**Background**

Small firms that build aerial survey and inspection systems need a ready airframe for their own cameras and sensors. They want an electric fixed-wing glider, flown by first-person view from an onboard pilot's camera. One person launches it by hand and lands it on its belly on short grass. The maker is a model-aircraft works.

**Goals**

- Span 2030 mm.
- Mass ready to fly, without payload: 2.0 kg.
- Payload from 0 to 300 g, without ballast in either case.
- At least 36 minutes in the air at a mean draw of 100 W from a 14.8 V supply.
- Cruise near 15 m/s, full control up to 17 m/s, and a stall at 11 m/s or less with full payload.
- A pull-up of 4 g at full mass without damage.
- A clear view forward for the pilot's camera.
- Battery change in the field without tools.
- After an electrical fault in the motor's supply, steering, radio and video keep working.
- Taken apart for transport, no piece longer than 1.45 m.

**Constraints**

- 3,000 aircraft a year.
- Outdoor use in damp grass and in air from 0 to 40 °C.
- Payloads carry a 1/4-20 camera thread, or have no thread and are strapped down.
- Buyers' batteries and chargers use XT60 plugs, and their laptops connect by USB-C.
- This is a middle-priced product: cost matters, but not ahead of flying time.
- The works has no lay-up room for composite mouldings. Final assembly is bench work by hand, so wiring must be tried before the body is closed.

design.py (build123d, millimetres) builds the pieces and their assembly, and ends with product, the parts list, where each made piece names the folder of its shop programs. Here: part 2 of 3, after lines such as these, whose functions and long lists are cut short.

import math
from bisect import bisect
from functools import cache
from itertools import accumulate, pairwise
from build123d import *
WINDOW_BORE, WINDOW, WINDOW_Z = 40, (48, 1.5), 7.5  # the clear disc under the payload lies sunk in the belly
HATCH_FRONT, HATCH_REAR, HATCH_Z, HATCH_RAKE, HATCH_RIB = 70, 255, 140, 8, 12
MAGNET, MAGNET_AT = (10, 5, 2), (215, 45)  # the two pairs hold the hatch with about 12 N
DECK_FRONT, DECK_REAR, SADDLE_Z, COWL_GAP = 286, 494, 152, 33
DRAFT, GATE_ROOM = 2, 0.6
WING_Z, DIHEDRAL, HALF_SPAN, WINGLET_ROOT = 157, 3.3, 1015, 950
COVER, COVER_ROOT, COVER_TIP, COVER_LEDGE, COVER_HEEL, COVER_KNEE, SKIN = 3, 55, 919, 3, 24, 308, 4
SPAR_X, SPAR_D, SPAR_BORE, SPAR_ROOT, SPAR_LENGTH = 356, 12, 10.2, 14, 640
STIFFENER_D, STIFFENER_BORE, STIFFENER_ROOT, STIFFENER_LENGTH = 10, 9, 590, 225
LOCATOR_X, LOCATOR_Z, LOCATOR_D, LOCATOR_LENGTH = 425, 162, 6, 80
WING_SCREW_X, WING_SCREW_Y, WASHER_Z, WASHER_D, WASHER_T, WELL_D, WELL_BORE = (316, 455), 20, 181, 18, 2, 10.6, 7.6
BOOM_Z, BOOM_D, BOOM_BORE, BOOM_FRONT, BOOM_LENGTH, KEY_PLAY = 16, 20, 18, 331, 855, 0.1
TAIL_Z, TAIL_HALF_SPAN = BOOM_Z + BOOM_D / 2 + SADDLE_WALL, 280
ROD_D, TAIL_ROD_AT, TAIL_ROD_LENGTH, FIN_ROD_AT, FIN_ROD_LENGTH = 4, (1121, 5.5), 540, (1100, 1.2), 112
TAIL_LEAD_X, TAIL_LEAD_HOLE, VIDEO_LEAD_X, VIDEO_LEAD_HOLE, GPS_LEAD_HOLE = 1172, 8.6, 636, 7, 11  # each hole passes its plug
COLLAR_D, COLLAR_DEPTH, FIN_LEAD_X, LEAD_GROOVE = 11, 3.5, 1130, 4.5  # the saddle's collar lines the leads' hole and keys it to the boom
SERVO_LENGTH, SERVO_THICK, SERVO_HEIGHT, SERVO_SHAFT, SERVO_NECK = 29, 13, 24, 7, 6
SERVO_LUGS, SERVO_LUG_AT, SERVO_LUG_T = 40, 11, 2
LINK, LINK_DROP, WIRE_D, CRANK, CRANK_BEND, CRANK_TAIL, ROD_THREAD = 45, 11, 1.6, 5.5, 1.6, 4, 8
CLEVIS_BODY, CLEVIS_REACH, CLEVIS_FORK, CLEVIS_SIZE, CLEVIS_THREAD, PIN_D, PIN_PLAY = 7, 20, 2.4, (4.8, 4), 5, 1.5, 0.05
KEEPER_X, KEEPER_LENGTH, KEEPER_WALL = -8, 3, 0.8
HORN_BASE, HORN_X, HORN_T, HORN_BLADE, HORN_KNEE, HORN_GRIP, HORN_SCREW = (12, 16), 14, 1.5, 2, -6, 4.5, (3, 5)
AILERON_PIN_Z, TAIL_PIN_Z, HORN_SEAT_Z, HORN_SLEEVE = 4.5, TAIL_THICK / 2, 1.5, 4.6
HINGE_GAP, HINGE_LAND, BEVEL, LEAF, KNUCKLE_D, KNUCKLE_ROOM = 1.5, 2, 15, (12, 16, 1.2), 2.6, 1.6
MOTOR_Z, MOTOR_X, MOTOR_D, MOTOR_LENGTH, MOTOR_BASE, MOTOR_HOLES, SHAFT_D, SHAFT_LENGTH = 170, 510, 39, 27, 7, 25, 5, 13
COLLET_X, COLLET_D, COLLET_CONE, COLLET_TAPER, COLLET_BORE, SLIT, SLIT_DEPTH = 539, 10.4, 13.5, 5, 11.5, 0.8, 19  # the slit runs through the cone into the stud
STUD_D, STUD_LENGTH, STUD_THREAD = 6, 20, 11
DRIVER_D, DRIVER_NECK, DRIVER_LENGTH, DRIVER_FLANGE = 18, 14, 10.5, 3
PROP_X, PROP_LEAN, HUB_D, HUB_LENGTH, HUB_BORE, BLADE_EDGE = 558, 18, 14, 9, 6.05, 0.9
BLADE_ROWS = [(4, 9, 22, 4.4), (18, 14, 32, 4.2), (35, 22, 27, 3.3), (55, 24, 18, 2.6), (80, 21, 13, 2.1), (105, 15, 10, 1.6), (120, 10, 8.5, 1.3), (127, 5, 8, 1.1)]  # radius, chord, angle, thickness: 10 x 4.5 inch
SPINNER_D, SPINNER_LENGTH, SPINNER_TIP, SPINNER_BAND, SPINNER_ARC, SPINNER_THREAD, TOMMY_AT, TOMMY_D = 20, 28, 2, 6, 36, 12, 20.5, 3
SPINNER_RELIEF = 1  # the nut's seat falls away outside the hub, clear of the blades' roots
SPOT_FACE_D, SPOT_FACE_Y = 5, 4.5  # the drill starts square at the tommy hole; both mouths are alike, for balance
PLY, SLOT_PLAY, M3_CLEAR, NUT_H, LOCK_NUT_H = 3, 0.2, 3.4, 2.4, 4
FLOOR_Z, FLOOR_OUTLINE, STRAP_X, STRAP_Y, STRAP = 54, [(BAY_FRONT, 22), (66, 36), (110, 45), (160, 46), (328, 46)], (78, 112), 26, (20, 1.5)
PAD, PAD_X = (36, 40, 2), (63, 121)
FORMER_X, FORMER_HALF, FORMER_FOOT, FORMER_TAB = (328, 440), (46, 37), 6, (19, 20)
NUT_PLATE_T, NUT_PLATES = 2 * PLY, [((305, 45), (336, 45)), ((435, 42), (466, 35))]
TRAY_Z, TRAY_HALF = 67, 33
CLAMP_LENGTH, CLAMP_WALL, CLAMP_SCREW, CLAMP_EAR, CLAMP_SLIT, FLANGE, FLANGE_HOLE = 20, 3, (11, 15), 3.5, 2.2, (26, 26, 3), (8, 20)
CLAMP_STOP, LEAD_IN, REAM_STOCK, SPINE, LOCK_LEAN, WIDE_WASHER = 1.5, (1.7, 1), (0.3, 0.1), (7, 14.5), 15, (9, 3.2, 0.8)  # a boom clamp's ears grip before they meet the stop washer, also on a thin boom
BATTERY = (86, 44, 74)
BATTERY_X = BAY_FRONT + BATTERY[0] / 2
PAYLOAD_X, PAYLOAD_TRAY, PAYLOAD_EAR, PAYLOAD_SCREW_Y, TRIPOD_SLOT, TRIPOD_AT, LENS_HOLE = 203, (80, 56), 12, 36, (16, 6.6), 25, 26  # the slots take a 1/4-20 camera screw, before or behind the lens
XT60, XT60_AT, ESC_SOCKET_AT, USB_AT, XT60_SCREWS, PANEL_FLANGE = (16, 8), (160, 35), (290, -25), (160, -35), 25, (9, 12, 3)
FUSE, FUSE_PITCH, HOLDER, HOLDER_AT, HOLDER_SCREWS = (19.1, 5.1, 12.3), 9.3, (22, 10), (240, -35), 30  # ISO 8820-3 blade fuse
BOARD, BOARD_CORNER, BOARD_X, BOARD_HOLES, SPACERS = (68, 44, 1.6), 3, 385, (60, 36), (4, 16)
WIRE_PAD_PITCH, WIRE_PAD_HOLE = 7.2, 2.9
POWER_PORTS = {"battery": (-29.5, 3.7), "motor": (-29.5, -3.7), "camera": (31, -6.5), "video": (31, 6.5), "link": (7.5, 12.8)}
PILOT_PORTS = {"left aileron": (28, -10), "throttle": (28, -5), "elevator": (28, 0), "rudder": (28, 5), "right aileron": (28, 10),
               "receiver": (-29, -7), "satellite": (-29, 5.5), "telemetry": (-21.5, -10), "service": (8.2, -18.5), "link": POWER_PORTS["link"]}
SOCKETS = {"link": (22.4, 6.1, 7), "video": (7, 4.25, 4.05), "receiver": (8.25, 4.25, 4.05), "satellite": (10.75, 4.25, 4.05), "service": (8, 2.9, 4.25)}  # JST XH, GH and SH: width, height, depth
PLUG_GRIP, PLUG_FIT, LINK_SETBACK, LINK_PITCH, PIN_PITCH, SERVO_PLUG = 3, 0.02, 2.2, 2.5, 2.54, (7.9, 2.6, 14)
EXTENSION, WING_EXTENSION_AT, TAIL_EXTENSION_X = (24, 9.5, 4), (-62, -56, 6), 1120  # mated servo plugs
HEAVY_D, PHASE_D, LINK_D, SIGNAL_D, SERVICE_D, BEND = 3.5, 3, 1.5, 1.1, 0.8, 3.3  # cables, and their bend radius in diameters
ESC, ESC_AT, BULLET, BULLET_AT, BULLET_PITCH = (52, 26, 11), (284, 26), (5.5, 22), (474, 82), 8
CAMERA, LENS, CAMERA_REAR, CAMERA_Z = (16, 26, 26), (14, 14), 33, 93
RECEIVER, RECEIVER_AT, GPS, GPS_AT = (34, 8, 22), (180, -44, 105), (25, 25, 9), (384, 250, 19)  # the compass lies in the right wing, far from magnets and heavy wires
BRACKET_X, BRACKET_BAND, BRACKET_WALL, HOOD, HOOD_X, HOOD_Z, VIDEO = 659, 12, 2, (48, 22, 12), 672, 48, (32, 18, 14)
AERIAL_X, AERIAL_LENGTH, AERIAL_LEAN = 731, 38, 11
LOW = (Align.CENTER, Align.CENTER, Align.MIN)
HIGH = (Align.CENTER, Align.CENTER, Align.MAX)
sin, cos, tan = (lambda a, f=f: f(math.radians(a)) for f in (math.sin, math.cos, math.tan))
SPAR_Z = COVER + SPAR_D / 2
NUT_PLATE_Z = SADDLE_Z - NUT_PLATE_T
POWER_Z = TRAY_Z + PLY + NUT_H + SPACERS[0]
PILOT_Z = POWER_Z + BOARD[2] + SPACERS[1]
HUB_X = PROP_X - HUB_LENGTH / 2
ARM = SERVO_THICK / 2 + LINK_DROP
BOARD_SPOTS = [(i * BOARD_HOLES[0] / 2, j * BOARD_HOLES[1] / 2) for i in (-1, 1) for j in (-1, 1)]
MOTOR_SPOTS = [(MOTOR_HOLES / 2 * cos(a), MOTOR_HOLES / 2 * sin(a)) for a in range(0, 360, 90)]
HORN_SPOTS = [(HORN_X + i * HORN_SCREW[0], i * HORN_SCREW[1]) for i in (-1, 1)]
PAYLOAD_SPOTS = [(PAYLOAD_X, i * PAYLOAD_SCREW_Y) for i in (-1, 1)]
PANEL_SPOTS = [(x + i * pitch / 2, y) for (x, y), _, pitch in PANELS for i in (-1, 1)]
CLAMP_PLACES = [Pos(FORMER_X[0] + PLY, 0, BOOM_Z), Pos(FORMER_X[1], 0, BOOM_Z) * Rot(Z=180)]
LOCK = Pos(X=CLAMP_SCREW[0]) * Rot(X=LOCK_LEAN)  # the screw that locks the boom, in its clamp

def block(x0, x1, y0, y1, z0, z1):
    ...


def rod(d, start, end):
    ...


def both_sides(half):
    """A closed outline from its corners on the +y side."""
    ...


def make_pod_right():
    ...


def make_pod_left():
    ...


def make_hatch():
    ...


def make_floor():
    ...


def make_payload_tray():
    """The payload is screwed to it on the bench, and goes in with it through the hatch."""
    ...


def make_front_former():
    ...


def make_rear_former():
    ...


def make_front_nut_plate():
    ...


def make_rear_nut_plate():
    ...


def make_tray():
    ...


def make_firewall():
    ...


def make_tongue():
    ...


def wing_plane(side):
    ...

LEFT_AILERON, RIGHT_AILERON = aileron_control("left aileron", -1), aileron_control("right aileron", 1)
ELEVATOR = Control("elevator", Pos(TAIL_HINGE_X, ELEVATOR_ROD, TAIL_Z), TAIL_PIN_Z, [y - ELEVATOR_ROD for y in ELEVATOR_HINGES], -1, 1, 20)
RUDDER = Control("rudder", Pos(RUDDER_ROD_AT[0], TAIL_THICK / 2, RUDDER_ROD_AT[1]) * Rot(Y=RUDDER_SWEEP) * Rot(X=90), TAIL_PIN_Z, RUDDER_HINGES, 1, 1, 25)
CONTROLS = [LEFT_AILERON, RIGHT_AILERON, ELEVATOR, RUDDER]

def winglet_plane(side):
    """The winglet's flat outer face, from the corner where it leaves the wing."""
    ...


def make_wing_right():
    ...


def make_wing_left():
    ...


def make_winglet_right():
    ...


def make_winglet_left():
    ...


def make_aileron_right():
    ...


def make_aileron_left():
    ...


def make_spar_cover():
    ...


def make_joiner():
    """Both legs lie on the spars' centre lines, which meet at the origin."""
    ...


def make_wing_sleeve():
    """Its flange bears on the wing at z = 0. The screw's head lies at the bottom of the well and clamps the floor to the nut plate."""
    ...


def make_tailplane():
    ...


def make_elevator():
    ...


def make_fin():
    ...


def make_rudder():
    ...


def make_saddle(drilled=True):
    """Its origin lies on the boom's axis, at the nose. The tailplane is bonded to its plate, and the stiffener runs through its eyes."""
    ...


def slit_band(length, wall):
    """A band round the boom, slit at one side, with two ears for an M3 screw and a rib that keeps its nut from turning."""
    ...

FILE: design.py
def boom_seat(length, reamed):
    """The bore of a band, with a lead-in at both ends; it is cored small, with draft, and reamed."""
    r, (run, rise) = BOOM_D / 2, LEAD_IN
    near, far = (r if reamed else r - stock for stock in REAM_STOCK)
    with BuildPart() as seat:
        with BuildSketch():
            Polygon((0, 0), (0, r + rise), (run * (r + rise - near) / rise, near), (length - run * (r + rise - far) / rise, far), (length, r + rise), (length, 0), align=None)
        revolve(axis=Axis.X)
    return seat.part


def make_boom_clamp(drilled=True):
    with BuildPart() as clamp:
        add(slit_band(CLAMP_LENGTH, CLAMP_WALL))
        with BuildSketch(Plane.YZ), Locations(Rot(Z=LOCK_LEAN) * Pos(Y=SPINE[1])):  # the spine takes the lock screw
            Rectangle(SPINE[0], SPINE[1] - BOOM_D / 2, align=(Align.CENTER, Align.MAX))
        extrude(amount=CLAMP_LENGTH, taper=0.6)
        with BuildSketch(Plane.YZ) as flange:
            Polygon((-7, 9), (7, 9), (FLANGE[0] / 2, 15), (FLANGE[0] / 2, FLANGE[1]), (-FLANGE[0] / 2, FLANGE[1]), (-FLANGE[0] / 2, 15), align=None)
            fillet(flange.vertices().group_by(Axis.Y)[-1], 4)
        extrude(amount=FLANGE[2], taper=1)
        with Locations(Plane.YZ), Locations(*[(i * FLANGE_HOLE[0], FLANGE_HOLE[1]) for i in (-1, 1)]):
            Cylinder(M3_CLEAR / 2, 10, mode=Mode.SUBTRACT)
        add(boom_seat(CLAMP_LENGTH, drilled), mode=Mode.SUBTRACT)
        if drilled:
            with Locations((*CLAMP_SCREW, BOOM_D / 2)):
                Hole(M3_CLEAR / 2)
            with Locations(LOCK):
                Cylinder(1.5, BOOM_D, align=LOW, mode=Mode.SUBTRACT)  # M3
    return clamp.part


def make_video_bracket(drilled=True):
    """Its origin lies on the boom's axis, at the front of the band. Plain nylon swells in the damp, so its slit is left free to shut."""
    top, wall, front = HOOD_Z - BOOM_Z, (HOOD[1] - VIDEO[1]) / 2, BRACKET_X - HOOD_X + HOOD[0] / 2
    with BuildPart() as bracket:
        add(slit_band(BRACKET_BAND, BRACKET_WALL))
        with BuildSketch(Plane.YZ):
            Polygon((-7, 9), (7, 9), (HOOD[1] / 2 - 1, top - HOOD[2] + 1), (HOOD[1] / 2 - 1, top - 1), (1 - HOOD[1] / 2, top - 1), (1 - HOOD[1] / 2, top - HOOD[2] + 1), align=None)
        extrude(amount=3, taper=1)
        for x in (-front, 0, HOOD[0] - front):  # the hood thins toward both ends, for draft
            less = abs(x) * tan(0.6)
            with BuildSketch(Plane.YZ.offset(x)) as hood:
                with Locations((0, top - HOOD[2] / 2)):
                    Rectangle(HOOD[1] - 2 * less, HOOD[2] - 2 * less)
                fillet(hood.vertices().group_by(Axis.Y)[-1], 3)
                with Locations((0, top - wall + less)):
                    Rectangle(VIDEO[1] + 2 * less, HOOD[2], align=(Align.CENTER, Align.MAX), mode=Mode.SUBTRACT)
        loft(ruled=True)
        add([boom_seat(BRACKET_BAND, drilled), rod(8, (-1, 0, top - wall - VIDEO[2] / 2), (3, 0, top - wall - VIDEO[2] / 2))], mode=Mode.SUBTRACT)  # boom; the transmitter's lead
        if drilled:
            with Locations((BRACKET_BAND / 2, CLAMP_SCREW[1], BOOM_D / 2)):
                Hole(M3_CLEAR / 2)
    return bracket.part


# ---- Links ----
def make_horn(drilled=True):
    """Its seat is z = 0; its hole lies under the hinge line."""
    reach, root = LINK_DROP + HORN_SEAT_Z, HORN_X - HORN_BASE[0] / 2
    with BuildPart() as blade:
        with BuildSketch(Plane.XZ) as outline:
            Polygon((root, -0.5), (-3, HORN_KNEE), (-2.3, -reach - 2.5), (2.5, -reach - 2.5), (HORN_X + 5, -0.5), align=None)
            fillet(outline.vertices().group_by(Axis.Y)[0], 2)
        extrude(amount=HORN_BLADE, both=True)
        with BuildSketch(Plane.YZ):
            with Locations((0, -reach - 3)):
                Trapezoid(HORN_BLADE + 0.2, reach + 3, 89.4, rotation=180, align=(Align.CENTER, Align.MAX))
        extrude(amount=30, both=True, mode=Mode.INTERSECT)
    with BuildPart() as horn:
        with BuildSketch():
            with Locations((HORN_X, 0)):
                RectangleRounded(*HORN_BASE, 2)
        extrude(amount=-HORN_T, taper=DRAFT)
        with Locations(*HORN_SPOTS):
            Hole(1.2)
        add(blade.part)
        if drilled:
            with Locations(Plane.XZ), Locations((0, -reach)):
                Cylinder((PIN_D + PIN_PLAY) / 2, 10, mode=Mode.SUBTRACT)
    return horn.part


def make_backing_plate():
    with BuildPart() as plate:
        with BuildSketch():
            with Locations((HORN_X, 0)):
                RectangleRounded(*HORN_BASE, 2)
        extrude(amount=HORN_T, taper=DRAFT)
        with Locations(*HORN_SPOTS):
            Cone(HORN_SLEEVE / 2 - 0.15, HORN_SLEEVE / 2, HORN_GRIP, align=HIGH)  # sleeves seat on the horn, so the screws don't crush the foam
            Cone(HORN_SLEEVE / 2, HORN_SLEEVE / 2 - 0.2, HORN_T + 2.3, align=LOW)  # bosses cover the screws' points
            Cylinder(0.85, 10, mode=Mode.SUBTRACT)  # pilots for 2.2 thread-forming screws
    return plate.part


def make_pushrod():
    """The Z-bend's crank lies on the y axis, the threaded end toward +x."""
    with BuildPart() as pushrod:
        with BuildLine() as path:
            FilletPolyline((-CRANK_TAIL, -CRANK), (0, -CRANK), (0, 0), (LINK - CLEVIS_REACH + CLEVIS_THREAD, 0), radius=CRANK_BEND)
        with BuildSketch(Plane(path.wire() @ 0, z_dir=path.wire() % 0)):
            Circle(WIRE_D / 2)
        sweep(path=path.wire())
    return pushrod.part


# ---- Propeller drive; z points aft in all these pieces ----
def blade_section(radius, width, angle, thick):
    """Flat face aft, camber forward; the leading edge lies toward +y."""
    y, z = width / 2 * cos(angle), width / 2 * sin(angle)
    at = lambda u, h: Vector(radius, y * u, -z * u + (thick / 2 - h) / cos(angle))
    return Wire([Edge.make_line(at(-1, 0), at(1, 0)), Edge.make_line(at(1, 0), at(1, BLADE_EDGE)),
                 Edge.make_spline([at(1, BLADE_EDGE), at(0.35, thick), at(-1, BLADE_EDGE)], parameters=[0, 0.4, 1]), Edge.make_line(at(-1, BLADE_EDGE), at(-1, 0))])


def make_propeller(drilled=True):
    with BuildPart() as propeller:
        with BuildSketch():
            Circle(HUB_D / 2)
        extrude(amount=HUB_LENGTH / 2, both=True, taper=1)
        with PolarLocations(0, 2):
            add(Solid.make_loft([blade_section(*row) for row in BLADE_ROWS]))
        if drilled:
            Cylinder(HUB_BORE / 2, 2 * HUB_LENGTH, mode=Mode.SUBTRACT)
        else:  # cored up to the disc gate, which fills both blades alike
            with Locations((0, 0, 2 - HUB_LENGTH / 2)):
                Cone(HUB_BORE / 2 - 0.3, HUB_BORE / 2 - 0.2, HUB_LENGTH, align=LOW, mode=Mode.SUBTRACT)
    return propeller.part


def cone_r(z):
    return COLLET_D / 2 - z * tan(COLLET_TAPER)


def make_collet():
    end, r, drill = COLLET_CONE + STUD_LENGTH, STUD_D / 2, SHAFT_D / 2 - 0.1
    with BuildPart() as collet:
        with BuildSketch(Plane.XZ):
            Polygon((SHAFT_D / 2 + 0.3, 0), (cone_r(0), 0), (cone_r(COLLET_CONE), COLLET_CONE), (r, COLLET_CONE), (r, end - 0.7), (r - 0.7, end), (0, end),
                    (0, COLLET_BORE + 0.5 + drill / tan(59)), (drill, COLLET_BORE + 0.5), (drill, COLLET_BORE), (SHAFT_D / 2, COLLET_BORE), (SHAFT_D / 2, 0.3), align=None)
        revolve()
        Box(COLLET_D + 2, SLIT, SLIT_DEPTH, align=LOW, mode=Mode.SUBTRACT)
    return collet.part


def make_drive_washer():
    seat = HUB_X - DRIVER_LENGTH - COLLET_X
    with BuildPart() as washer:
        with BuildSketch(Plane.XZ):
            Polygon((cone_r(seat), 0), (DRIVER_NECK / 2 - 0.5, 0), (DRIVER_NECK / 2, 0.5), (DRIVER_NECK / 2, DRIVER_LENGTH - DRIVER_FLANGE),
                    (DRIVER_D / 2, DRIVER_LENGTH - DRIVER_FLANGE), (DRIVER_D / 2, DRIVER_LENGTH), (cone_r(seat + DRIVER_LENGTH), DRIVER_LENGTH), align=None)
        revolve()
    return washer.part


def make_spinner():
    r, drilled = SPINNER_D / 2, SPINNER_THREAD + 3
    with BuildPart() as spinner:
        with BuildSketch(Plane.XZ):
            with BuildLine():
                RadiusArc((SPINNER_TIP, SPINNER_LENGTH), (r, SPINNER_BAND), SPINNER_ARC)
                Polyline((r, SPINNER_BAND), (r, SPINNER_RELIEF), (HUB_D / 2, 0), (STUD_D / 2, 0), (STUD_D / 2, SPINNER_THREAD), (2.5, SPINNER_THREAD), (2.5, drilled),
                         (0, drilled + 1.5), (0, SPINNER_LENGTH), (SPINNER_TIP, SPINNER_LENGTH))
            make_face()
        revolve()
        with Locations(Plane.XZ.shift_origin((0, 0, TOMMY_AT))):
            Cylinder(TOMMY_D / 2, SPINNER_D, mode=Mode.SUBTRACT)
        with PolarLocations(0, 2), Locations(Plane.XZ.shift_origin((0, 0, TOMMY_AT)).offset(SPOT_FACE_Y)):
            Cylinder(SPOT_FACE_D / 2, r, align=LOW, mode=Mode.SUBTRACT)
    return spinner.part


# ---- Circuit boards ----
def board():
    with BuildPart() as part:
        with BuildSketch():
            RectangleRounded(*BOARD[:2], BOARD_CORNER)
            with Locations(*BOARD_SPOTS):
                Circle(1.6, mode=Mode.SUBTRACT)
        extrude(amount=BOARD[2])
    return part.part


def wire_pads(port):
    """The plus and the minus pad of a pair of heavy wires."""
    x, y = POWER_PORTS[port]
    return [(x, y), (x, y + math.copysign(WIRE_PAD_PITCH, y))]


def make_power_board():
    with BuildPart() as part:
        add(board())
        with Locations(*wire_pads("battery"), *wire_pads("motor")):
            Hole(WIRE_PAD_HOLE / 2)
    return part.part


def make_autopilot_board():
    return board()


# ---- Bought parts ----
def tube(d, bore, length):
    with BuildPart() as part:
        with BuildSketch():
            Circle(d / 2)
            if bore:
                Circle(bore / 2, mode=Mode.SUBTRACT)
        extrude(amount=length)
    return part.part


def make_clevis():
    """The pin lies on the y axis. It is moulded on one prong and snaps into the other; a fingernail spreads them."""
    (width, height), neck = CLEVIS_SIZE, CLEVIS_BODY - CLEVIS_REACH
    with BuildPart() as clevis:
        with BuildSketch():
            Polygon(*both_sides([(-CLEVIS_REACH, height / 2), (neck - 2, height / 2), (neck + 1, width / 2), (PIN_D + 1, width / 2)]), align=None)
            SlotOverall(-2 * neck, CLEVIS_FORK, mode=Mode.SUBTRACT)
        extrude(amount=height / 2, both=True)
        add([rod(PIN_D + PIN_PLAY, (0, 0, 0), (0, width, 0)), rod(WIRE_D, (-CLEVIS_REACH - 1, 0, 0), (neck + 1, 0, 0))], mode=Mode.SUBTRACT)
        add(rod(PIN_D, (0, -width / 2, 0), (0, width / 2 + 0.5, 0)))
    return clevis.part


def make_keeper():
    """A ring of tube, stretched over the prongs."""
    y, z = CLEVIS_SIZE[0] / 2, CLEVIS_SIZE[1] / 2
    return band([(-y, -z), (y, -z), (y, z), (-y, z)], KEEPER_WALL, KEEPER_LENGTH)


def make_boom():
    """Its origin lies on its axis, at the nose. All its holes are drilled in one jig, and so set the tail level with the wing."""
    with BuildPart() as boom:
        add(tube(BOOM_D, BOOM_BORE, BOOM_LENGTH).moved(Plane.YZ.offset(BOOM_FRONT).location))
        chamfer(boom.edges().filter_by(GeomType.CIRCLE).group_by(SortBy.RADIUS)[-1], 0.3)
        for x, d in ((TAIL_LEAD_X, COLLAR_D + KEY_PLAY), (VIDEO_LEAD_X, VIDEO_LEAD_HOLE)):
            with Locations((x, 0, 0)):
                Cylinder(d / 2, BOOM_D, align=LOW, mode=Mode.SUBTRACT)
        with Locations(FIN_ROD_AT):
            Hole((ROD_D + KEY_PLAY) / 2)
        with Locations(Pos(X=BOOM_FRONT) * LOCK):
            Cylinder((3 + KEY_PLAY) / 2, BOOM_D, align=LOW, mode=Mode.SUBTRACT)
    return boom.part


def screw(d, length, head_d, head_h, point=0):
    with BuildPart() as part:
        with BuildSketch(Plane.XZ):
            tip = [(d / 2, point - length), (0.1 * d, -length)] if point else [(d / 2, 0.12 * d - length), (0.38 * d, -length)]
            Polygon((0, head_h), (0.4 * head_d, head_h), (head_d / 2, 0.6 * head_h), (head_d / 2, 0), (d / 2, 0), *tip, (0, -length), align=None)
        revolve()
        with BuildSketch(Plane.XY.offset(head_h)):
            RegularPolygon(0.42 * d, 6, major_radius=False)
        extrude(amount=-head_h / 2, mode=Mode.SUBTRACT)
    return part.part


def m3_nut(height):
    with BuildPart() as nut:
        with BuildSketch():
            RegularPolygon(2.75, 6, major_radius=False)
            Circle(1.5, mode=Mode.SUBTRACT)
        extrude(amount=height)
    return nut.part


def m3_bolt(length):
    with BuildPart() as bolt:
        with BuildSketch():
            RegularPolygon(2.75, 6, major_radius=False)
        extrude(amount=2)
        Cylinder(1.5, length, align=HIGH)
    return bolt.part


def make_grommet():
    """Its origin lies on the boom's top."""
    r, bore = VIDEO_LEAD_HOLE / 2, 2.2
    with BuildPart() as grommet:
        with BuildSketch(Plane.XZ):
            Polygon((bore, 1.2), (r + 1, 1.2), (r + 1, 0), (r, 0), (r, -2.1), (r + 0.8, -2.1), (r, -3.1), (bore, -3.1), align=None)
        revolve()
    return grommet.part


def make_t_nut(thread, barrel, flange, length):
    with BuildPart() as nut:
        Cylinder(barrel / 2, length, align=LOW)
        Cylinder(flange / 2, 0.3 * thread, align=HIGH)
        Cylinder(thread / 2, 20, mode=Mode.SUBTRACT)
    return nut.part


def brick(size, radius):
    with BuildPart() as part:
        Box(*size)
        fillet(part.edges().filter_by(Axis.X), radius)
    return part.part


def make_servo_case():
    middle = SERVO_LENGTH / 2 - SERVO_SHAFT
    with BuildPart() as case:
        with Locations((middle, -SERVO_NECK - SERVO_HEIGHT / 2)):
            Box(SERVO_LENGTH, SERVO_HEIGHT, SERVO_THICK)
        fillet(case.edges().filter_by(Axis.Y), 1)
        with Locations((middle, -SERVO_LUG_AT)):
            Box(SERVO_LUGS, SERVO_LUG_T, SERVO_THICK - 1)
        with BuildSketch(Plane.XZ.offset(SERVO_NECK)):
            Circle(SERVO_THICK / 2 - 0.5)
        extrude(amount=-3.3)
        with BuildSketch(Plane.XZ):
            Circle(2.5)
            with Locations((middle - 17.5, 0), (middle + 17.5, 0)):
                Circle(1)
        extrude(amount=SERVO_LUG_AT + 2, mode=Mode.SUBTRACT)
    return case.part


def make_servo_output():
    with BuildPart() as output:
        with BuildSketch(Plane.XZ):
            Polygon((-3, 0), (-2, -ARM), (2, -ARM), (3, 0), align=None)
            with Locations((0, -ARM)):
                Circle(2.2)
                Circle((WIRE_D + PIN_PLAY) / 2, mode=Mode.SUBTRACT)
        extrude(amount=1, both=True)
        add([rod(7, (0, -2.6, 0), (0, 1, 0)), rod(4.9, (0, 0, 0), (0, -SERVO_LUG_AT - 1.9, 0)), rod(4, (0, 1, 0), (0, 2, 0))])
    return output.part


def hinge_leaf(moving):
    """A leaf of a pinned nylon hinge: the fixed one has the outer knuckles and the pin."""
    length, width, thick = LEAF
    way, inner = (1 if moving else -1), width / 4
    with BuildPart() as leaf:
        add(block(*sorted((way * (KNUCKLE_D / 2 + 0.2), way * length)), -width / 2, width / 2, -thick / 2, thick / 2))
        for y0, y1 in [(0.1 - inner, inner - 0.1)] if moving else [(-width / 2, -inner), (inner, width / 2)]:
            add([rod(KNUCKLE_D, (0, y0, 0), (0, y1, 0)), block(*sorted((0, way * 3)), y0, y1, -thick / 2, thick / 2)])
        add(rod(1.1 if moving else 1, (0, -inner - 1, 0), (0, inner + 1, 0)), mode=Mode.SUBTRACT if moving else Mode.ADD)
    return leaf.part


def make_stator():
    with BuildPart() as stator:
        with BuildSketch():
            Circle(MOTOR_D / 2)
            with PolarLocations(15, 4, 45):
                Circle(3.5, mode=Mode.SUBTRACT)
            with Locations(*MOTOR_SPOTS):
                Circle(1.5, mode=Mode.SUBTRACT)
        extrude(amount=MOTOR_BASE)
        Cylinder(7, MOTOR_BASE + 2, align=LOW)
        with BuildSketch(Plane.XY.offset(MOTOR_BASE + 2)):  # twelve wound teeth
            Circle(10)
            with PolarLocations(12, 12):
                Rectangle(7, 4)
        extrude(amount=12)
        Cylinder(SHAFT_D / 2 + 0.03, 2 * MOTOR_LENGTH, mode=Mode.SUBTRACT)
    return stator.part


def make_rotor():
    r, floor = MOTOR_D / 2, MOTOR_BASE + 14.2
    with BuildPart() as rotor:
        with BuildSketch(Plane.XZ):
            Polygon((0, -2), (4, -2), (4, -0.1), (SHAFT_D / 2, -0.1), (SHAFT_D / 2, floor), (6, floor), (6, floor + 2), (16, floor + 2), (16, MOTOR_BASE + 0.5), (r, MOTOR_BASE + 0.5),
                    (r, MOTOR_LENGTH - 3), (r - 4, MOTOR_LENGTH), (SHAFT_D / 2, MOTOR_LENGTH), (SHAFT_D / 2, MOTOR_LENGTH + SHAFT_LENGTH), (0, MOTOR_LENGTH + SHAFT_LENGTH), align=None)
        revolve()
        with BuildSketch(Plane.XY.offset(MOTOR_LENGTH)):
            with PolarLocations(11, 6):
                Circle(3.5)
        extrude(amount=-5, mode=Mode.SUBTRACT)
    return rotor.part


def band(inside, thick, width):
    """A closed strap about x, round the corners given in y and z."""
    with BuildPart() as part:
        with BuildSketch(Plane.YZ):
            Polygon(*inside, align=None)
            offset(amount=thick)
            Polygon(*inside, align=None, mode=Mode.SUBTRACT)
        extrude(amount=width / 2, both=True)
    return part.part


def make_strap():
    half = [(STRAP_Y, 0), (STRAP_Y, PLY + 0.5), (BATTERY[1] / 2, PLY + PAD[2] + BATTERY[2])]
    return band([*half, *((-y, z) for y, z in half[::-1])], STRAP[1], STRAP[0])


def make_cable_tie():
    return band([(-ESC[1] / 2, -PLY), (ESC[1] / 2, -PLY), (ESC[1] / 2, ESC[2]), (-ESC[1] / 2, ESC[2])], 1, 3.6)


def panel_flange(pitch):
    """It lies under the floor, whose top is z = 0, and has two M2.5 nuts moulded in."""
    with BuildPart() as flange:
        with BuildSketch(Plane.XY.offset(-PLY)):
            RectangleRounded(pitch + PANEL_FLANGE[0], PANEL_FLANGE[1], 3)
            with GridLocations(pitch, 0, 2, 1):
                Circle(1.25, mode=Mode.SUBTRACT)
        extrude(amount=-PANEL_FLANGE[2])
    return flange.part


def blade_fuse(fuse):
    """The fuse, or the holder that takes its two blades; z = 0 is the floor's top."""
    with BuildPart() as part:
        with Locations((0, 0, 6 if fuse else -12)):
            Box(*(FUSE if fuse else (*HOLDER, 18)), align=LOW)
        if not fuse:
            add(panel_flange(HOLDER_SCREWS))
        with BuildSketch(Plane.XY.offset(6)):
            with GridLocations(FUSE_PITCH, 0, 2, 1):
                Rectangle(5.2, 0.65 - (0 if fuse else 2 * PLUG_FIT))
        extrude(amount=-6.5, mode=Mode.ADD if fuse else Mode.SUBTRACT)
    return part.part


def xt60(plug):
    """The XT60 pair, keyed by two cut corners; z = 0 is the floor's top."""
    x, y = XT60[0] / 2, XT60[1] / 2
    key = lambda less: [(less - x, less - y), (x - 2 - less, less - y), (x - less, 2 + less - y), (x - less, y - 2 - less), (x - 2 - less, y - less), (less - x, y - less)]
    with BuildPart() as part:
        with Locations((0, 0, 8 if plug else -12)):
            Box(*XT60, 9 if plug else 20, align=LOW)
        if not plug:
            add(panel_flange(XT60_SCREWS))
        with BuildSketch(Plane.XY.offset(8)):
            Polygon(*key(0.8 - plug * PLUG_FIT), align=None)
        extrude(amount=-7, mode=Mode.ADD if plug else Mode.SUBTRACT)
    return part.part


def make_usb_socket():
    """A USB-C socket and the boot button on one panel flange; z = 0 is the floor's top."""
    with BuildPart() as part:
        with Locations((0, 0, -PLY - PANEL_FLANGE[2])):
            Box(*XT60, 11, align=LOW)
        add(panel_flange(XT60_SCREWS))
        with BuildSketch(Plane.XY.offset(5)), Locations((-2.5, 0)):
            SlotOverall(8.34, 2.56)
        extrude(amount=-6.2, mode=Mode.SUBTRACT)
        with Locations((5, 0, 5)):
            Cylinder(1.5, 1, align=LOW)
    return part.part


def jst(kind, plug):
    """A shrouded socket or its plug, keyed by one cut corner; the plug goes in along -z."""
    width, height, depth = SOCKETS[kind]
    x, y = width / 2 - 0.8 + plug * PLUG_FIT, height / 2 - 0.7 + plug * PLUG_FIT
    with BuildPart() as part:
        with Locations((0, 0, depth if plug else 0)):
            Box(*((2 * x, 2 * y, PLUG_GRIP) if plug else SOCKETS[kind]), align=LOW)
        with BuildSketch(Plane.XY.offset(depth)):
            Polygon((-x, -y), (x, -y), (x, y - 1), (x - 1, y), (-x, y), align=None)
        extrude(amount=1 - depth, mode=Mode.ADD if plug else Mode.SUBTRACT)
    return part.part


def servo_connector(plug):
    """The three-pin header of 2.54 mm pitch, or the JR plug that stands on it."""
    with BuildPart() as part:
        with Locations((0, 0, PIN_PITCH if plug else 0)):
            Box(*(SERVO_PLUG if plug else (3 * PIN_PITCH, PIN_PITCH, PIN_PITCH)), align=LOW)
        if plug:
            chamfer(part.edges().filter_by(Axis.Z).group_by(Axis.Y)[-1], 0.6)
        with BuildSketch(Plane.XY.offset(PIN_PITCH)):
            with GridLocations(PIN_PITCH, 0, 3, 1):
                Rectangle(*[0.64 - 2 * plug * PLUG_FIT] * 2)
        extrude(amount=6, mode=Mode.SUBTRACT if plug else Mode.ADD)
    return part.part


def make_camera():
    with BuildPart() as camera:
        with Locations((CAMERA_REAR - CAMERA[0] / 2, 0, 0)):
            Box(*CAMERA)
        add(rod(LENS[0], (CAMERA_REAR - CAMERA[0] - LENS[1], 0, 0), (CAMERA_REAR - 1, 0, 0)))
    return camera.part


def make_video_transmitter():
    with BuildPart() as unit:
        Box(*VIDEO)
        add(rod(6.3, (0, 0, 0), (VIDEO[0] / 2 + 8, 0, 0)))  # SMA socket
    return unit.part


def make_aerial():
    """Its origin is the end of the transmitter's socket."""
    knee = AERIAL_X - BRACKET_X - 3 - VIDEO[0] - 8
    with BuildPart() as aerial:
        add([rod(9, (-6, 0, 0), (3, 0, 0)), rod(5, (0, 0, 0), (knee, 0, 0))])
        with Locations(Pos(knee, 0, 0) * Rot(Y=-AERIAL_LEAN)):
            Cylinder(4.5, 14)
            Cone(3.5, 2.5, AERIAL_LENGTH, align=LOW)
        add(rod(6.3, (-7, 0, 0), (0, 0, 0)), mode=Mode.SUBTRACT)
    return aerial.part


def lead(d, colours, *corners):
    """A bundle on the airframe, one wire for each colour: straight runs, with an arc at each corner."""
    colours, points = colours.split(), [Vector(c) for c in corners]
    ring = 0.51 * d / sin(180 / len(colours)) if len(colours) > 1 else 0
    ways, r = [(b - a).normalized() for a, b in pairwise(points)], BEND * d + ring
    stations = [(points[0], ways[0], Plane(points[0], z_dir=ways[0]).x_dir)]
    for corner, (before, after) in zip(points[1:], pairwise(ways)):
        half, pivot, side = before.get_angle(after) / 2, Axis((0, 0, 0), before.cross(after)), stations[-1][2]
        spots = (corner - before * r * tan(half), corner + (after - before).normalized() * (r / cos(half) - r), corner + after * r * tan(half))
        stations += [(spot, before.rotate(pivot, k * half), side.rotate(pivot, k * half)) for k, spot in enumerate(spots)]
    stations.append((points[-1], *stations[-1][1:]))
    return [{"d": d, "finish": f"{colour} plastic",
             "through": [["airframe", [round(v, 2) for v in spot + (side * cos(a) + way.cross(side) * sin(a)) * ring], [round(v, 3) for v in way]] for spot, way, side in stations]}
            for colour, a in zip(colours, range(0, 360, 360 // len(colours)))]


if __name__ == "__main__":
    aft = lambda x, z=MOTOR_Z: Pos(x, 0, z) * Rot(Y=90)
    along_span = lambda side, span: wing_plane(side) * Pos(SPAR_X, side * span, SPAR_Z) * Rot(X=-90 * side)
    on_boom, bracket_at = Pos(Z=BOOM_Z), Pos(BRACKET_X, 0, BOOM_Z)
    ear = CLAMP_SLIT / 2 + CLAMP_EAR
    pinches = [*(p * Pos(*CLAMP_SCREW) for p in CLAMP_PLACES), bracket_at * Pos(BRACKET_BAND / 2, CLAMP_SCREW[1])]
    flange_holes = [p * Pos(0, i * FLANGE_HOLE[0], FLANGE_HOLE[1]) * Rot(Y=90) for p in CLAMP_PLACES for i in (-1, 1)]
    motor_holes = [aft(MOTOR_X - 2 * PLY) * Pos(*p) * Rot(X=180) for p in MOTOR_SPOTS]
    wing_holes = [Pos(x, i * WING_SCREW_Y) for x in WING_SCREW_X for i in (-1, 1)]
    stack_holes = [Pos(BOARD_X + x, y) for x, y in BOARD_SPOTS]
    video_z = HOOD_Z - (HOOD[1] - VIDEO[1]) / 2 - VIDEO[2] / 2
    floor_top, power_top, pilot_top = FLOOR_Z + PLY, POWER_Z + BOARD[2], PILOT_Z + BOARD[2]
    port = lambda ports, name, z: Pos(BOARD_X, 0, z) * Pos(*ports[name])
    outputs = {name: port(PILOT_PORTS, name, pilot_top) for name in ("left aileron", "throttle", "elevator", "rudder", "right aileron")}
    links = [port(ports, "link", z + SOCKETS["link"][1] / 2) * Pos(Y=LINK_SETBACK) * Rot(X=-90) for ports, z in ((POWER_PORTS, power_top), (PILOT_PORTS, pilot_top))]
    video_ports = [port(POWER_PORTS, name, power_top + SOCKETS["video"][1] / 2) * Pos(X=-SOCKETS["video"][2] / 2) * Plane.YZ.location for name in ("camera", "video")]
    receiver_port, satellite_port, telemetry_port = (port(PILOT_PORTS, name, pilot_top) * Rot(Z=90) for name in ("receiver", "satellite", "telemetry"))
    service_port, gps_at = port(PILOT_PORTS, "service", pilot_top) * Rot(Z=180), wing_plane(1) * Pos(*GPS_AT)
    extensions = [*(c.frame * Pos(WING_EXTENSION_AT[0], c.hand * WING_EXTENSION_AT[1], WING_EXTENSION_AT[2]) * Rot(Z=-90 * c.hand) for c in CONTROLS[:2]),
                  *(Pos(TAIL_EXTENSION_X, 0, BOOM_Z + i * 2.5) * Rot(Z=180) for i in (1, -1))]

    clamp, firewall, spar_cover, wing_sleeve = make_boom_clamp(), make_firewall(), make_spar_cover(), make_wing_sleeve()
    front_nut_plate, rear_nut_plate = make_front_nut_plate(), make_rear_nut_plate()
    horn, backing_plate, clevis, keeper, pushrod = make_horn(), make_backing_plate(), make_clevis(), make_keeper(), make_pushrod()
    servo_case, servo_output, fixed_leaf, moving_leaf = make_servo_case(), make_servo_output(), hinge_leaf(False), hinge_leaf(True)
    spar, stiffener = tube(SPAR_D, SPAR_BORE, SPAR_LENGTH), tube(STIFFENER_D, STIFFENER_BORE, STIFFENER_LENGTH)
    m3_screw, stack_screw, wing_screw, panel_screw = screw(3, 12, 5.5, 3), m3_bolt(35), screw(4, 10, 7, 4), screw(2.5, 6, 4.5, 2.5)
    horn_screw, short_screw, tray_screw = screw(2.2, 9.5, 4.2, 1.8, 1.8), screw(3, 6, 5.5, 3), screw(3, 8, 5.5, 3)
    nut, lock_nut, t_nut, tray_nut = m3_nut(NUT_H), m3_nut(LOCK_NUT_H), make_t_nut(4, 5.5, 14, NUT_PLATE_T - 0.5), make_t_nut(3, 4.2, 10, PLY - 0.5)
    washer, wide_washer, stop_washer, extension = tube(7, 3.2, 0.5), tube(*WIDE_WASHER), tube(6, 3.2, CLAMP_STOP), brick(EXTENSION, 0.5)
    magnet, strap, pad, bullet = brick(MAGNET, 0.3), make_strap(), brick(PAD, 0.3), tube(BULLET[0], 0, BULLET[1])
    short_spacer, long_spacer = tube(6, 3.2, SPACERS[0]), tube(6, 3.2, SPACERS[1])
    servo_header, servo_plug = servo_connector(False), servo_connector(True)
    link_socket, link_plug, video_socket, video_plug = jst("link", False), jst("link", True), jst("video", False), jst("video", True)

    assembly = Compound(children=[
        Location() * make_pod_right(),  # Pod shell right-1
        Location() * make_pod_left(),  # Pod shell left-1
        Pos(PAYLOAD_X, 0, WINDOW_Z) * tube(WINDOW[0], 0, WINDOW[1]),  # Belly window-1
        Location() * make_hatch(),  # Hatch-1
        Pos(HATCH_FRONT + 6, 0, HATCH_Z - PLY) * make_tongue(),  # Hatch tongue-1
        *[Pos(MAGNET_AT[0], i * MAGNET_AT[1], HATCH_Z + j * MAGNET[2] / 2) * magnet for j in (-1, 1) for i in (-1, 1)],  # Magnet
        Pos(Z=FLOOR_Z) * make_floor(),  # Battery floor-1
        Pos(PAYLOAD_X, 0, floor_top) * make_payload_tray(),  # Payload tray-1
        *[Pos(*p, FLOOR_Z) * tray_nut for p in PAYLOAD_SPOTS],  # Tray nut
        *[Pos(*p, floor_top + PLY) * tray_screw for p in PAYLOAD_SPOTS],  # Tray screw
        Plane.YZ.offset(FORMER_X[0]).location * make_front_former(),  # Front former-1

        Plane.YZ.offset(FORMER_X[1]).location * make_rear_former(),  # Rear former-1
        *[Pos(Z=NUT_PLATE_Z + z) * front_nut_plate for z in (0, PLY)],  # Front nut plate
        *[Pos(Z=NUT_PLATE_Z + z) * rear_nut_plate for z in (0, PLY)],  # Rear nut plate
        *[p * Pos(Z=NUT_PLATE_Z) * t_nut for p in wing_holes],  # T-nut
        Pos(Z=TRAY_Z) * make_tray(),  # Autopilot tray-1
        *[aft(MOTOR_X - k * PLY) * firewall for k in (1, 2)],  # Firewall
        *[p * clamp for p in CLAMP_PLACES],  # Boom clamp
        CLAMP_PLACES[0] * LOCK * Pos(Z=SPINE[1] - CLAMP_SCREW[0] * tan(0.6)) * short_screw,  # Boom lock screw-1
        *[p * Pos(Z=-CLAMP_STOP / 2) * stop_washer for p in pinches[:len(CLAMP_PLACES)]],  # Stop washer
        *[p * Pos(Z=ear) * m3_screw for p in pinches],  # Clamp screw
        *[p * Pos(Z=-ear - NUT_H) * nut for p in pinches],  # Clamp nut
        *[p * Pos(Z=FLANGE[2]) * m3_screw for p in flange_holes],  # Flange screw
        *[p * Pos(Z=-PLY) * Rot(X=180) * wide_washer for p in flange_holes],  # Flange washer
        *[p * Pos(Z=-PLY - WIDE_WASHER[2]) * Rot(X=180) * lock_nut for p in flange_holes],  # Flange nut
        Location() * make_wing_left(),  # Wing left-1
        Location() * make_wing_right(),  # Wing right-1
        winglet_plane(-1) * make_winglet_left(),  # Winglet left-1
        winglet_plane(1) * make_winglet_right(),  # Winglet right-1
        LEFT_AILERON.frame * make_aileron_left(),  # Aileron left-1
        RIGHT_AILERON.frame * make_aileron_right(),  # Aileron right-1
        wing_plane(-1) * Pos(Z=COVER) * Rot(X=180) * spar_cover,  # Spar cover-1
        wing_plane(1) * spar_cover,  # Spar cover-2
        *[along_span(i, SPAR_ROOT) * spar for i in (-1, 1)],  # Spar
        *[along_span(i, STIFFENER_ROOT) * stiffener for i in (-1, 1)],  # Wing stiffener
        Pos(SPAR_X, 0, WING_Z + SPAR_Z / cos(DIHEDRAL)) * make_joiner(),  # Wing joiner-1
        Pos(LOCATOR_X, LOCATOR_LENGTH / 2, LOCATOR_Z) * Rot(X=90) * tube(LOCATOR_D, LOCATOR_D - 2, LOCATOR_LENGTH),  # Locating tube-1
        *[p * Pos(Z=WASHER_Z) * wing_sleeve for p in wing_holes],  # Wing sleeve
        *[p * Pos(Z=SADDLE_Z + WASHER_T) * wing_screw for p in wing_holes],  # Wing screw
        on_boom * make_boom(),  # Boom-1
        Pos(VIDEO_LEAD_X, 0, BOOM_Z + BOOM_D / 2) * make_grommet(),  # Grommet-1
        on_boom * make_saddle(),  # Tail saddle-1
        Location() * make_tailplane(),  # Tailplane-1
        Pos(TAIL_ROD_AT[0], TAIL_ROD_LENGTH / 2, TAIL_Z + TAIL_ROD_AT[1]) * Rot(X=90) * tube(ROD_D, 2, TAIL_ROD_LENGTH),  # Tailplane stiffener-1
        ELEVATOR.frame * make_elevator(),  # Elevator-1
        Location() * make_fin(),  # Fin-1
        Pos(*FIN_ROD_AT, BOOM_Z - BOOM_D / 2) * tube(ROD_D, 2, FIN_ROD_LENGTH),  # Fin stiffener-1
        RUDDER.frame * make_rudder(),  # Rudder-1
        *[c.case * servo_case for c in CONTROLS],  # Servo case
        *[c.output * servo_output for c in CONTROLS],  # Servo output
        *[c.eye * Pos(X=-LINK) * Rot(X=90 - 90 * c.hand) * pushrod for c in CONTROLS],  # Pushrod
        *[c.eye * clevis for c in CONTROLS],  # Clevis
        *[c.eye * Pos(X=KEEPER_X) * keeper for c in CONTROLS],  # Clevis keeper
        *[p * extension for p in extensions],  # Servo connector
        *[c.horn * horn for c in CONTROLS],  # Horn
        *[c.horn * Pos(Z=HORN_GRIP) * backing_plate for c in CONTROLS],  # Backing plate
        *[c.horn * Pos(*p, -HORN_T) * Rot(X=180) * horn_screw for c in CONTROLS for p in HORN_SPOTS],  # Horn screw
        *[p * fixed_leaf for c in CONTROLS for p in c.leaves],  # Hinge fixed leaf
        *[p * moving_leaf for c in CONTROLS for p in c.leaves],  # Hinge moving leaf
        aft(MOTOR_X) * make_stator(),  # Motor stator-1
        aft(MOTOR_X) * make_rotor(),  # Motor rotor-1
        *[p * washer for p in motor_holes],  # Motor washer
        *[p * Pos(Z=0.5) * m3_screw for p in motor_holes],  # Motor screw
        aft(COLLET_X) * make_collet(),  # Collet-1
        aft(HUB_X - DRIVER_LENGTH) * make_drive_washer(),  # Drive washer-1
        aft(PROP_X) * Rot(Z=PROP_LEAN) * make_propeller(),  # Propeller-1
        aft(HUB_X + HUB_LENGTH) * make_spinner(),  # Spinner nut-1
        *[Pos(x, 0, floor_top + PAD[2] / 2) * pad for x in PAD_X],  # Battery pad
        Pos(BATTERY_X, 0, floor_top + PAD[2] + BATTERY[2] / 2) * brick(BATTERY, 2),  # Battery-1
        *[Pos(x, 0, FLOOR_Z) * strap for x in STRAP_X],  # Battery strap
        Pos(*XT60_AT, floor_top) * xt60(False),  # Battery socket-1
        Pos(*XT60_AT, floor_top) * xt60(True),  # Battery plug-1
        Pos(*ESC_SOCKET_AT, floor_top) * xt60(False),  # Controller socket-1
        Pos(*ESC_SOCKET_AT, floor_top) * xt60(True),  # Controller plug-1
        Pos(*USB_AT, floor_top) * make_usb_socket(),  # USB socket-1
        Pos(*HOLDER_AT, floor_top) * blade_fuse(False),  # Fuse holder-1
        Pos(*HOLDER_AT, floor_top) * blade_fuse(True),  # Motor fuse-1
        *[Pos(*p, floor_top) * panel_screw for p in PANEL_SPOTS],  # Panel screw
        Pos(BOARD_X, 0, POWER_Z) * make_power_board(),  # Power board-1
        Pos(BOARD_X, 0, PILOT_Z) * make_autopilot_board(),  # Autopilot board-1
        *[p * servo_header for p in outputs.values()],  # Servo header
        *[p * servo_plug for p in outputs.values()],  # Servo plug
        *[p * link_socket for p in links],  # Link socket
        *[p * link_plug for p in links],  # Link plug
        *[p * video_socket for p in video_ports],  # Video socket
        *[p * video_plug for p in video_ports],  # Video plug
        receiver_port * jst("receiver", False),  # Receiver socket-1
        receiver_port * jst("receiver", True),  # Receiver plug-1
        telemetry_port * jst("receiver", False),  # Telemetry socket-1
        satellite_port * jst("satellite", False),  # Satellite socket-1
        satellite_port * jst("satellite", True),  # Satellite plug-1
        service_port * jst("service", False),  # Service socket-1
        service_port * jst("service", True),  # Service plug-1
        *[p * Pos(Z=TRAY_Z + PLY + NUT_H) * short_spacer for p in stack_holes],  # Short spacer
        *[p * Pos(Z=power_top) * long_spacer for p in stack_holes],  # Long spacer
        *[p * Pos(Z=TRAY_Z) * Rot(X=180) * stack_screw for p in stack_holes],  # Stack screw
        *[p * Pos(Z=TRAY_Z + PLY) * nut for p in stack_holes],  # Stack nut
        *[p * Pos(Z=pilot_top) * lock_nut for p in stack_holes],  # Board nut
        Pos(*ESC_AT, floor_top + ESC[2] / 2) * brick(ESC, 1),  # Speed controller-1
        Pos(*ESC_AT, floor_top) * make_cable_tie(),  # Cable tie-1
        *[Pos(BULLET_AT[0], i * BULLET_PITCH, BULLET_AT[1]) * bullet for i in (-1, 0, 1)],  # Phase connector
        Pos(Z=CAMERA_Z) * make_camera(),  # Camera-1
        Pos(*RECEIVER_AT) * brick(RECEIVER, 1),  # Receiver-1
        gps_at * brick(GPS, 1),  # Satellite receiver-1
        bracket_at * make_video_bracket(),  # Video bracket-1
        Pos(BRACKET_X + 3 + VIDEO[0] / 2, 0, video_z) * make_video_transmitter(),  # Video transmitter-1
        Pos(BRACKET_X + 3 + VIDEO[0] + 8, 0, video_z) * make_aerial(),  # Aerial-1
    ])

    def copies(name, *numbers):
        return [f"{name}-{n}" for n in numbers]

    def put(names, way=None, travel=30, **more):
        return {"put": [names] if isinstance(names, str) else names, **({"from": list(way), "travel": travel} if way else {}), **more}

    def group(name, *steps):
        return {"group": name, "steps": list(steps)}

    def made(name, material, finish):
        return {"folder": name.lower().replace(" ", "_"), "material": material, "finish": finish}

    def carbon(name, shape):
        return {"bought": name, "material": "carbon fibre", "finish": "black plastic", "grams": round(shape.volume * 1.55e-3, 1)}

    def unit(name, finish, grams, **more):
        return {"bought": name, "finish": finish, "grams": grams, **more}

    def female(d, pitch, start, end):
        return {"male": False, "d": d, "pitch": pitch, "from": list(start), "to": list(end)}

    def flange_nuts(pitch):
        return [female(2.5, 0.45, (i * pitch / 2, 0, -PLY), (i * pitch / 2, 0, -PLY - PANEL_FLANGE[2])) for i in (-1, 1)]

    UP, DOWN, FORE, BACKWARD, LEFT, RIGHT = (0, 0, 1), (0, 0, -1), (-1, 0, 0), (1, 0, 0), (0, -1, 0), (0, 1, 0)
    SERVO = "digital servo 17 g, metal gears 300:1, potentiometer, 5 V 1 A, 3.5 kgf cm"
    MOTOR = "brushless outrunner motor 39 x 27, 830 rpm/V, 14.8 V 24 A 350 W, sensorless, two ball bearings"
    HINGE = "pinned nylon hinge 16 x 24"
    pieces = {
        **{n: made(n, "foam", "white plastic") for n in ("Pod shell right", "Pod shell left", "Hatch", "Wing left", "Wing right", "Winglet left", "Winglet right",
                                                         "Aileron left", "Aileron right", "Spar cover", "Tailplane", "Elevator", "Fin", "Rudder")},
        **{n: made(n, "plywood", "plywood") for n in ("Hatch tongue", "Battery floor", "Payload tray", "Front former", "Rear former", "Front nut plate", "Rear nut plate", "Autopilot tray", "Firewall")},
        **{n: made(n, "PA6", "white plastic") for n in ("Wing sleeve", "Horn", "Backing plate", "Video bracket")},
        "Boom clamp": {**made("Boom clamp", "PA6-GF30", "black plastic"), "threads": [female(3, 0.5, *((LOCK * Pos(Z=r)).position for r in (SPINE[1], BOOM_D / 2)))]},
        "Tail saddle": made("Tail saddle", "PA6-GF30", "black plastic"),
        "Propeller": made("Propeller", "PA6-GF30", "light grey plastic"),
        "Wing joiner": made("Wing joiner", "aluminium 7075-T6", "aluminium"),
        "Pushrod": {**made("Pushrod", "stainless steel 304", "stainless steel"),
                    "threads": [{"male": True, "d": WIRE_D, "pitch": 0.35, "from": [LINK - CLEVIS_REACH + CLEVIS_THREAD - ROD_THREAD, 0, 0], "to": [LINK - CLEVIS_REACH + CLEVIS_THREAD, 0, 0]}]},
        "Collet": {**made("Collet", "aluminium 7075-T6", "aluminium"),
                   "threads": [{"male": True, "d": STUD_D, "pitch": 1, "from": [0, 0, COLLET_CONE + STUD_LENGTH - STUD_THREAD], "to": [0, 0, COLLET_CONE + STUD_LENGTH]}]},
        "Drive washer": made("Drive washer", "aluminium 6061-T6", "aluminium"),
        "Spinner nut": {**made("Spinner nut", "aluminium 6061-T6", "aluminium"), "threads": [female(STUD_D, 1, (0, 0, 0), (0, 0, SPINNER_THREAD))]},
        **{n: made(n, "FR4", "black plastic") for n in ("Power board", "Autopilot board")},
        "Boom": carbon("carbon fibre tube 20 x 18 x 855, chamfered and drilled by its supplier", make_boom()),
        "Spar": carbon("telescoping carbon fibre tube 12 x 10.2 x 640", spar),
        "Wing stiffener": carbon("carbon fibre tube 10 x 9 x 225", stiffener),
        "Locating tube": carbon("carbon fibre tube 6 x 4 x 80", tube(LOCATOR_D, LOCATOR_D - 2, LOCATOR_LENGTH)),
        "Tailplane stiffener": carbon("carbon fibre tube 4 x 2 x 540", tube(ROD_D, 2, TAIL_ROD_LENGTH)),
        "Fin stiffener": carbon("carbon fibre tube 4 x 2 x 112", tube(ROD_D, 2, FIN_ROD_LENGTH)),
        "Servo case": unit(SERVO, "black plastic", 15.5),
        "Servo output": unit(SERVO, "white plastic", 1.5),
        "Hinge fixed leaf": unit(HINGE, "white plastic", 0.3, material="PA6"),
        "Hinge moving leaf": unit(HINGE, "white plastic", 0.2, material="PA6"),
        "Clevis": unit("nylon snap clevis M1.6 with a moulded 1.5 pin", "white plastic", 0.3, material="PA6", flexible=True,
                       threads=[female(WIRE_D, 0.35, (-CLEVIS_REACH, 0, 0), (CLEVIS_BODY - CLEVIS_REACH, 0, 0))]),
        "Clevis keeper": unit("silicone tube 4 x 6 x 3", "white rubber", 0.06, material="silicone"),
        "Motor stator": unit(MOTOR, "aluminium", 52, threads=[female(3, 0.5, (*p, 0), (*p, MOTOR_BASE)) for p in MOTOR_SPOTS]),
        "Motor rotor": unit(MOTOR, "aluminium", 39),
        "Speed controller": unit("brushless speed controller 50 A, 3 to 4 cells, opto input, with brake and low-voltage cut-off", "blue plastic", 42),
        "Battery": unit("lithium-ion battery 4S2P of 21700 cells, 14.8 V 8 Ah 70 A, with balance lead", "dark blue plastic", 550),  # eight cells of 67 g, strips and sleeve
        "Battery pad": unit("self-adhesive hook-and-loop pad 36 x 40", "black fabric", 1, material="fabric"),
        "Battery strap": unit("hook-and-loop strap 20 x 300", "black fabric", 3.5, material="fabric", flexible=True),
        "Cable tie": unit("cable tie 3.6 x 140", "black plastic", 0.5, material="PA6", flexible=True),
        **{f"{name} socket": unit(f"XT60 panel socket 60 A, {pins}, two M2.5 nuts at 25", "yellow plastic", 6, threads=flange_nuts(XT60_SCREWS)) for name, pins in (("Battery", "male"), ("Controller", "female"))},
        "USB socket": unit("USB-C panel socket with boot button, ESD guard and lead, two M2.5 nuts at 25", "black plastic", 3, threads=flange_nuts(XT60_SCREWS)),
        "Fuse holder": unit("panel holder for a blade fuse, 40 A, two M2.5 nuts at 30", "black plastic", 6, threads=flange_nuts(HOLDER_SCREWS)),
        "Motor fuse": unit("blade fuse 40 A 32 V", "orange plastic", 1.4),
        "Phase connector": unit("bullet connector pair 3.5 mm 35 A, sleeved", "black plastic", 1.5),  # both halves are drawn as one
        "Servo connector": unit("JR servo plug and socket 3 A, with a retaining clip", "black plastic", 0.7),  # both halves are drawn as one
        "Grommet": unit("rubber grommet for a 7 mm hole", "black rubber", 0.2, material="rubber EPDM"),
        "Belly window": unit("clear polycarbonate disc 48 x 1.5", "#d8e6ec plastic", 3.3),
        **{f"{name} plug": unit(f"XT60 plug 60 A, {pins}", "yellow plastic", 4) for name, pins in (("Battery", "female"), ("Controller", "male"))},
        "Servo header": unit("pin header 1 x 3, 2.54 mm, 3 A", "black plastic", 0.2),
        "Servo plug": unit("JR servo plug 3 A", "black plastic", 0.3),
        **{f"{name} {half}": unit(f"JST {series} {half}", "white plastic", grams) for half in ("socket", "plug") for name, series, grams in (
            ("Link", "XH 8-way 3 A", 0.8), ("Video", "GH 3-way 1 A", 0.1), ("Receiver", "GH 4-way 1 A", 0.1), ("Satellite", "GH 6-way 1 A", 0.2), ("Service", "SH 6-way 1 A", 0.15))},
        "Telemetry socket": unit("JST GH 4-way 1 A socket", "white plastic", 0.1),
        "Camera": unit("FPV camera 26 x 26 with M12 lens, 5 to 20 V 0.1 A", "black plastic", 14),
        "Receiver": unit("radio control receiver 2.4 GHz with failsafe, 5 V 0.1 A", "dark grey plastic", 8),
        "Satellite receiver": unit("GPS receiver with compass, 5 V 0.05 A", "white plastic", 10),
        "Video transmitter": unit("video transmitter 5.8 GHz 600 mW, 7 to 24 V 0.3 A", "#6b2c16 plastic", 14),
        "Aerial": unit("whip aerial 5.8 GHz, SMA elbow", "black plastic", 6),
        "Magnet": unit("neodymium block magnet 10 x 5 x 2", "nickel", 0.75),
        "T-nut": unit("T-nut M4 x 5.5 with prongs", "zinc steel", 2, material="mild steel S235", threads=[female(4, 0.7, (0, 0, -1.2), (0, 0, NUT_PLATE_T - 0.5))]),
        "Tray nut": unit("T-nut M3 x 2.5 with prongs", "zinc steel", 0.7, material="mild steel S235", threads=[female(3, 0.5, (0, 0, -0.9), (0, 0, PLY - 0.5))]),
        "Flange washer": unit("wide washer ISO 7093 M3", "zinc steel", 0.35, material="mild steel S235"),
        "Stop washer": unit(f"aluminium spacer 3.2 x 6 x {CLAMP_STOP}", "aluminium", 0.1, material="aluminium 6061-T6"),
        "Short spacer": unit("nylon spacer 3.2 x 6 x 4", "black plastic", 0.1, material="PA6"),
        "Long spacer": unit("nylon spacer 3.2 x 6 x 16", "black plastic", 0.4, material="PA6"),
        # Motor, clamp and stack screws are set with thread lock; the wing screws have a locking patch
        # The clamp screws are tightened to 0.2 N m on the boom clamps, and to 0.1 N m on the video bracket
        **{n: {"bought": "ISO4762 M3x12"} for n in ("Clamp screw", "Flange screw", "Motor screw")},
        **{n: {"bought": "ISO4032 M3"} for n in ("Clamp nut", "Stack nut")},
        **{n: {"bought": "ISO10511 M3"} for n in ("Flange nut", "Board nut")},
        "Panel screw": {"bought": "ISO4762 M2.5x6"},
        "Stack screw": {"bought": "ISO4017 M3x35"},  # threaded to the head: locked to the tray, it serves as a stud
        "Wing screw": {"bought": "ISO4762 M4x10"},
        "Motor washer": {"bought": "ISO7089 M3"},
        "Horn screw": {"bought": "TAPPING 2.2x9.5"},
        "Tray screw": {"bought": "ISO4762 M3x8"},
        "Boom lock screw": {"bought": "ISO4762 M3x6"},
    }

    # Receivers, camera, transmitter and speed controller are held by adhesive pads that peel off
    glued = {
        "Pod shell right-1": ["Pod shell left-1", "Magnet-2"], "Pod shell left-1": ["Magnet-1", "Receiver-1"],
        "Hatch-1": ["Hatch tongue-1", "Magnet-3", "Magnet-4"], "Firewall-1": ["Firewall-2"], "Battery floor-1": [*copies("Battery pad", 1, 2), "Speed controller-1"],
        "Front former-1": ["Front nut plate-1", "Autopilot tray-1", "Battery floor-1"], "Rear former-1": ["Rear nut plate-1", "Autopilot tray-1"],
        "Front nut plate-1": ["Front nut plate-2"], "Rear nut plate-1": ["Rear nut plate-2"],
        "Wing left-1": ["Winglet left-1", "Spar-1", "Wing stiffener-1", "Spar cover-1", "Locating tube-1", *copies("Wing sleeve", 1, 3)],
        "Wing right-1": ["Winglet right-1", "Spar-2", "Wing stiffener-2", "Spar cover-2", "Satellite receiver-1", *copies("Wing sleeve", 2, 4)],
        "Spar-1": ["Wing stiffener-1", "Wing joiner-1", "Spar cover-1"], "Spar-2": ["Wing stiffener-2", "Spar cover-2"],
        "Boom-1": ["Tail saddle-1", "Fin stiffener-1"], "Tail saddle-1": ["Tailplane-1", "Tailplane stiffener-1"],
        "Tailplane-1": ["Tailplane stiffener-1", "Fin-1"], "Fin-1": ["Fin stiffener-1"],
        "Video bracket-1": ["Video transmitter-1"],
    }
    five = range(1, len(outputs) + 1)
    sockets = {"Power board-1": ["Link socket-1", *copies("Video socket", 1, 2)],
               "Autopilot board-1": ["Link socket-2", "Receiver socket-1", "Satellite socket-1", "Service socket-1", "Telemetry socket-1", *copies("Servo header", *five)]}
    for shell in ("Pod shell right-1", "Pod shell left-1"):
        glued[shell] += ["Battery floor-1", "Front former-1", "Rear former-1", "Front nut plate-1", "Rear nut plate-1", "Firewall-1", "Firewall-2", "Camera-1", "Belly window-1"]
    joins = [
        *([a, b, "glue"] for a, others in glued.items() for b in others),
        # The T-nuts' prongs bite into the lower ply; they aren't drawn
        *([f"T-nut-{k}", ply, "press"] for plate, nuts in (("Front nut plate", (1, 2)), ("Rear nut plate", (3, 4))) for ply in copies(plate, 1, 2) for k in nuts),
        *([name, "Battery floor-1", "press"] for name in copies("Tray nut", 1, 2)),
        *([band_name, "Boom-1", "clamp"] for band_name in ("Boom clamp-1", "Boom clamp-2", "Video bracket-1")),
        *(["Battery-1", name, "glue"] for name in copies("Battery pad", 1, 2)),  # it clings by hook and loop, and peels off
        # Straps and cable tie also run through slots in the floor
        *([strap_name, "Battery-1", "tie"] for strap_name in copies("Battery strap", 1, 2)), ["Cable tie-1", "Speed controller-1", "tie"],
        # The sockets' tails aren't drawn, and plugs and fuse hold by their contact springs and latches
        *([socket, board_name, "solder"] for board_name, names in sockets.items() for socket in names),
        *([socket, socket.replace("socket", "plug").replace("header", "plug"), "press"] for names in sockets.values() for socket in names if socket != "Telemetry socket-1"),
        ["Magnet-1", "Magnet-3", "magnet"], ["Magnet-2", "Magnet-4", "magnet"],
        ["Battery plug-1", "Battery socket-1", "press"], ["Controller plug-1", "Controller socket-1", "press"], ["Motor fuse-1", "Fuse holder-1", "press"],
        ["Collet-1", "Motor rotor-1", "clamp"],  # the nut draws the slit cone into the drive washer, which shuts it on the shaft
    ]
    pieces["Video transmitter"]["threads"] = [{"male": True, "d": 6.3, "pitch": 0.7, "from": [VIDEO[0] / 2, 0, 0], "to": [VIDEO[0] / 2 + 8, 0, 0]}]
    pieces["Aerial"]["threads"] = [female(6.3, 0.7, (-6, 0, 0), (0, 0, 0))]

    bodies = {"airframe": ["Pod shell right-1"], "propeller": ["Motor rotor-1", "Collet-1", "Drive washer-1", "Propeller-1", "Spinner nut-1"]}
    joints = [{"name": "propeller", "type": "hinge", "on": "airframe", "moves": "propeller", "at": [MOTOR_X, 0, MOTOR_Z], "axis": [1, 0, 0]}]
    drives = [{"joint": "propeller", "by": ["Motor stator-1", "Motor rotor-1"], "rated": 0.2, "peak": 0.27, "speed": 66000}]  # 0.0115 N m an ampere, at 18 A and 24 A
    loops, surface_groups, servos, fitting, first_leaf = [], [], [], [], 1
    hosts = ["Wing left-1", "Wing right-1", "Tailplane-1", "Fin-1"]
    surfaces = ["Aileron left-1", "Aileron right-1", "Elevator-1", "Rudder-1"]
    for k, (c, host, surface) in enumerate(zip(CONTROLS, hosts, surfaces), 1):
        numbers = range(first_leaf, first_leaf := first_leaf + len(c.leaves))
        fixed, moving, screws = copies("Hinge fixed leaf", *numbers), copies("Hinge moving leaf", *numbers), copies("Horn screw", 2 * k - 1, 2 * k)
        arm, link, axis = f"{c.name} servo", f"{c.name} link", c.way(y=1)
        bodies |= {arm: [f"Servo output-{k}"], link: [f"Pushrod-{k}", f"Clevis-{k}", f"Clevis keeper-{k}"], c.name: [surface, f"Horn-{k}", f"Backing plate-{k}", *screws, *moving]}
        joints += [{"name": arm, "type": "hinge", "on": "airframe", "moves": arm, "at": tuple(c.output.position), "axis": axis, "range": [-c.swing, c.swing]},
                   {"name": link, "type": "hinge", "on": arm, "moves": link, "at": c.at(-LINK, -c.hand * CRANK / 2, -LINK_DROP), "axis": axis},
                   {"name": c.name, "type": "hinge", "on": "airframe", "moves": c.name, "at": c.at(z=c.pin_z), "axis": axis, "range": [-c.throw, c.throw]}]
        loops.append({"between": [link, c.name], "at": c.at(z=-LINK_DROP), "axis": axis})
        drives.append({"joint": arm, "by": [f"Servo case-{k}", f"Servo output-{k}"], "rated": 0.11, "peak": 0.34, "speed": 460})  # peak is the stall torque
        joins += [[host, f"Servo case-{k}", "glue"], [f"Clevis keeper-{k}", f"Clevis-{k}", "press"], *([host, n, "glue"] for n in fixed), *([surface, n, "glue"] for n in moving)]
        surface_groups.append(group(c.name, put(surface), put(f"Backing plate-{k}", c.way(z=1)), put(f"Horn-{k}", c.way(z=-1)), put(screws, c.way(z=-1))))
        servos.append(put([f"Servo case-{k}", f"Servo output-{k}"], c.way(z=-1)))
        fitting.append([*(put([a, b], c.way(x=1), 20) for a, b in zip(fixed, moving)),
                        put(f"Pushrod-{k}", in_place="threaded"),  # its Z-bend is hooked through the arm's eye
                        put(f"Clevis-{k}", c.way(x=1)), put(f"Clevis keeper-{k}", c.way(x=1)),
                        put(f"@{c.name}", c.way(x=1), 50)])  # the clevis is sprung open for the horn, and its keeper slid up after
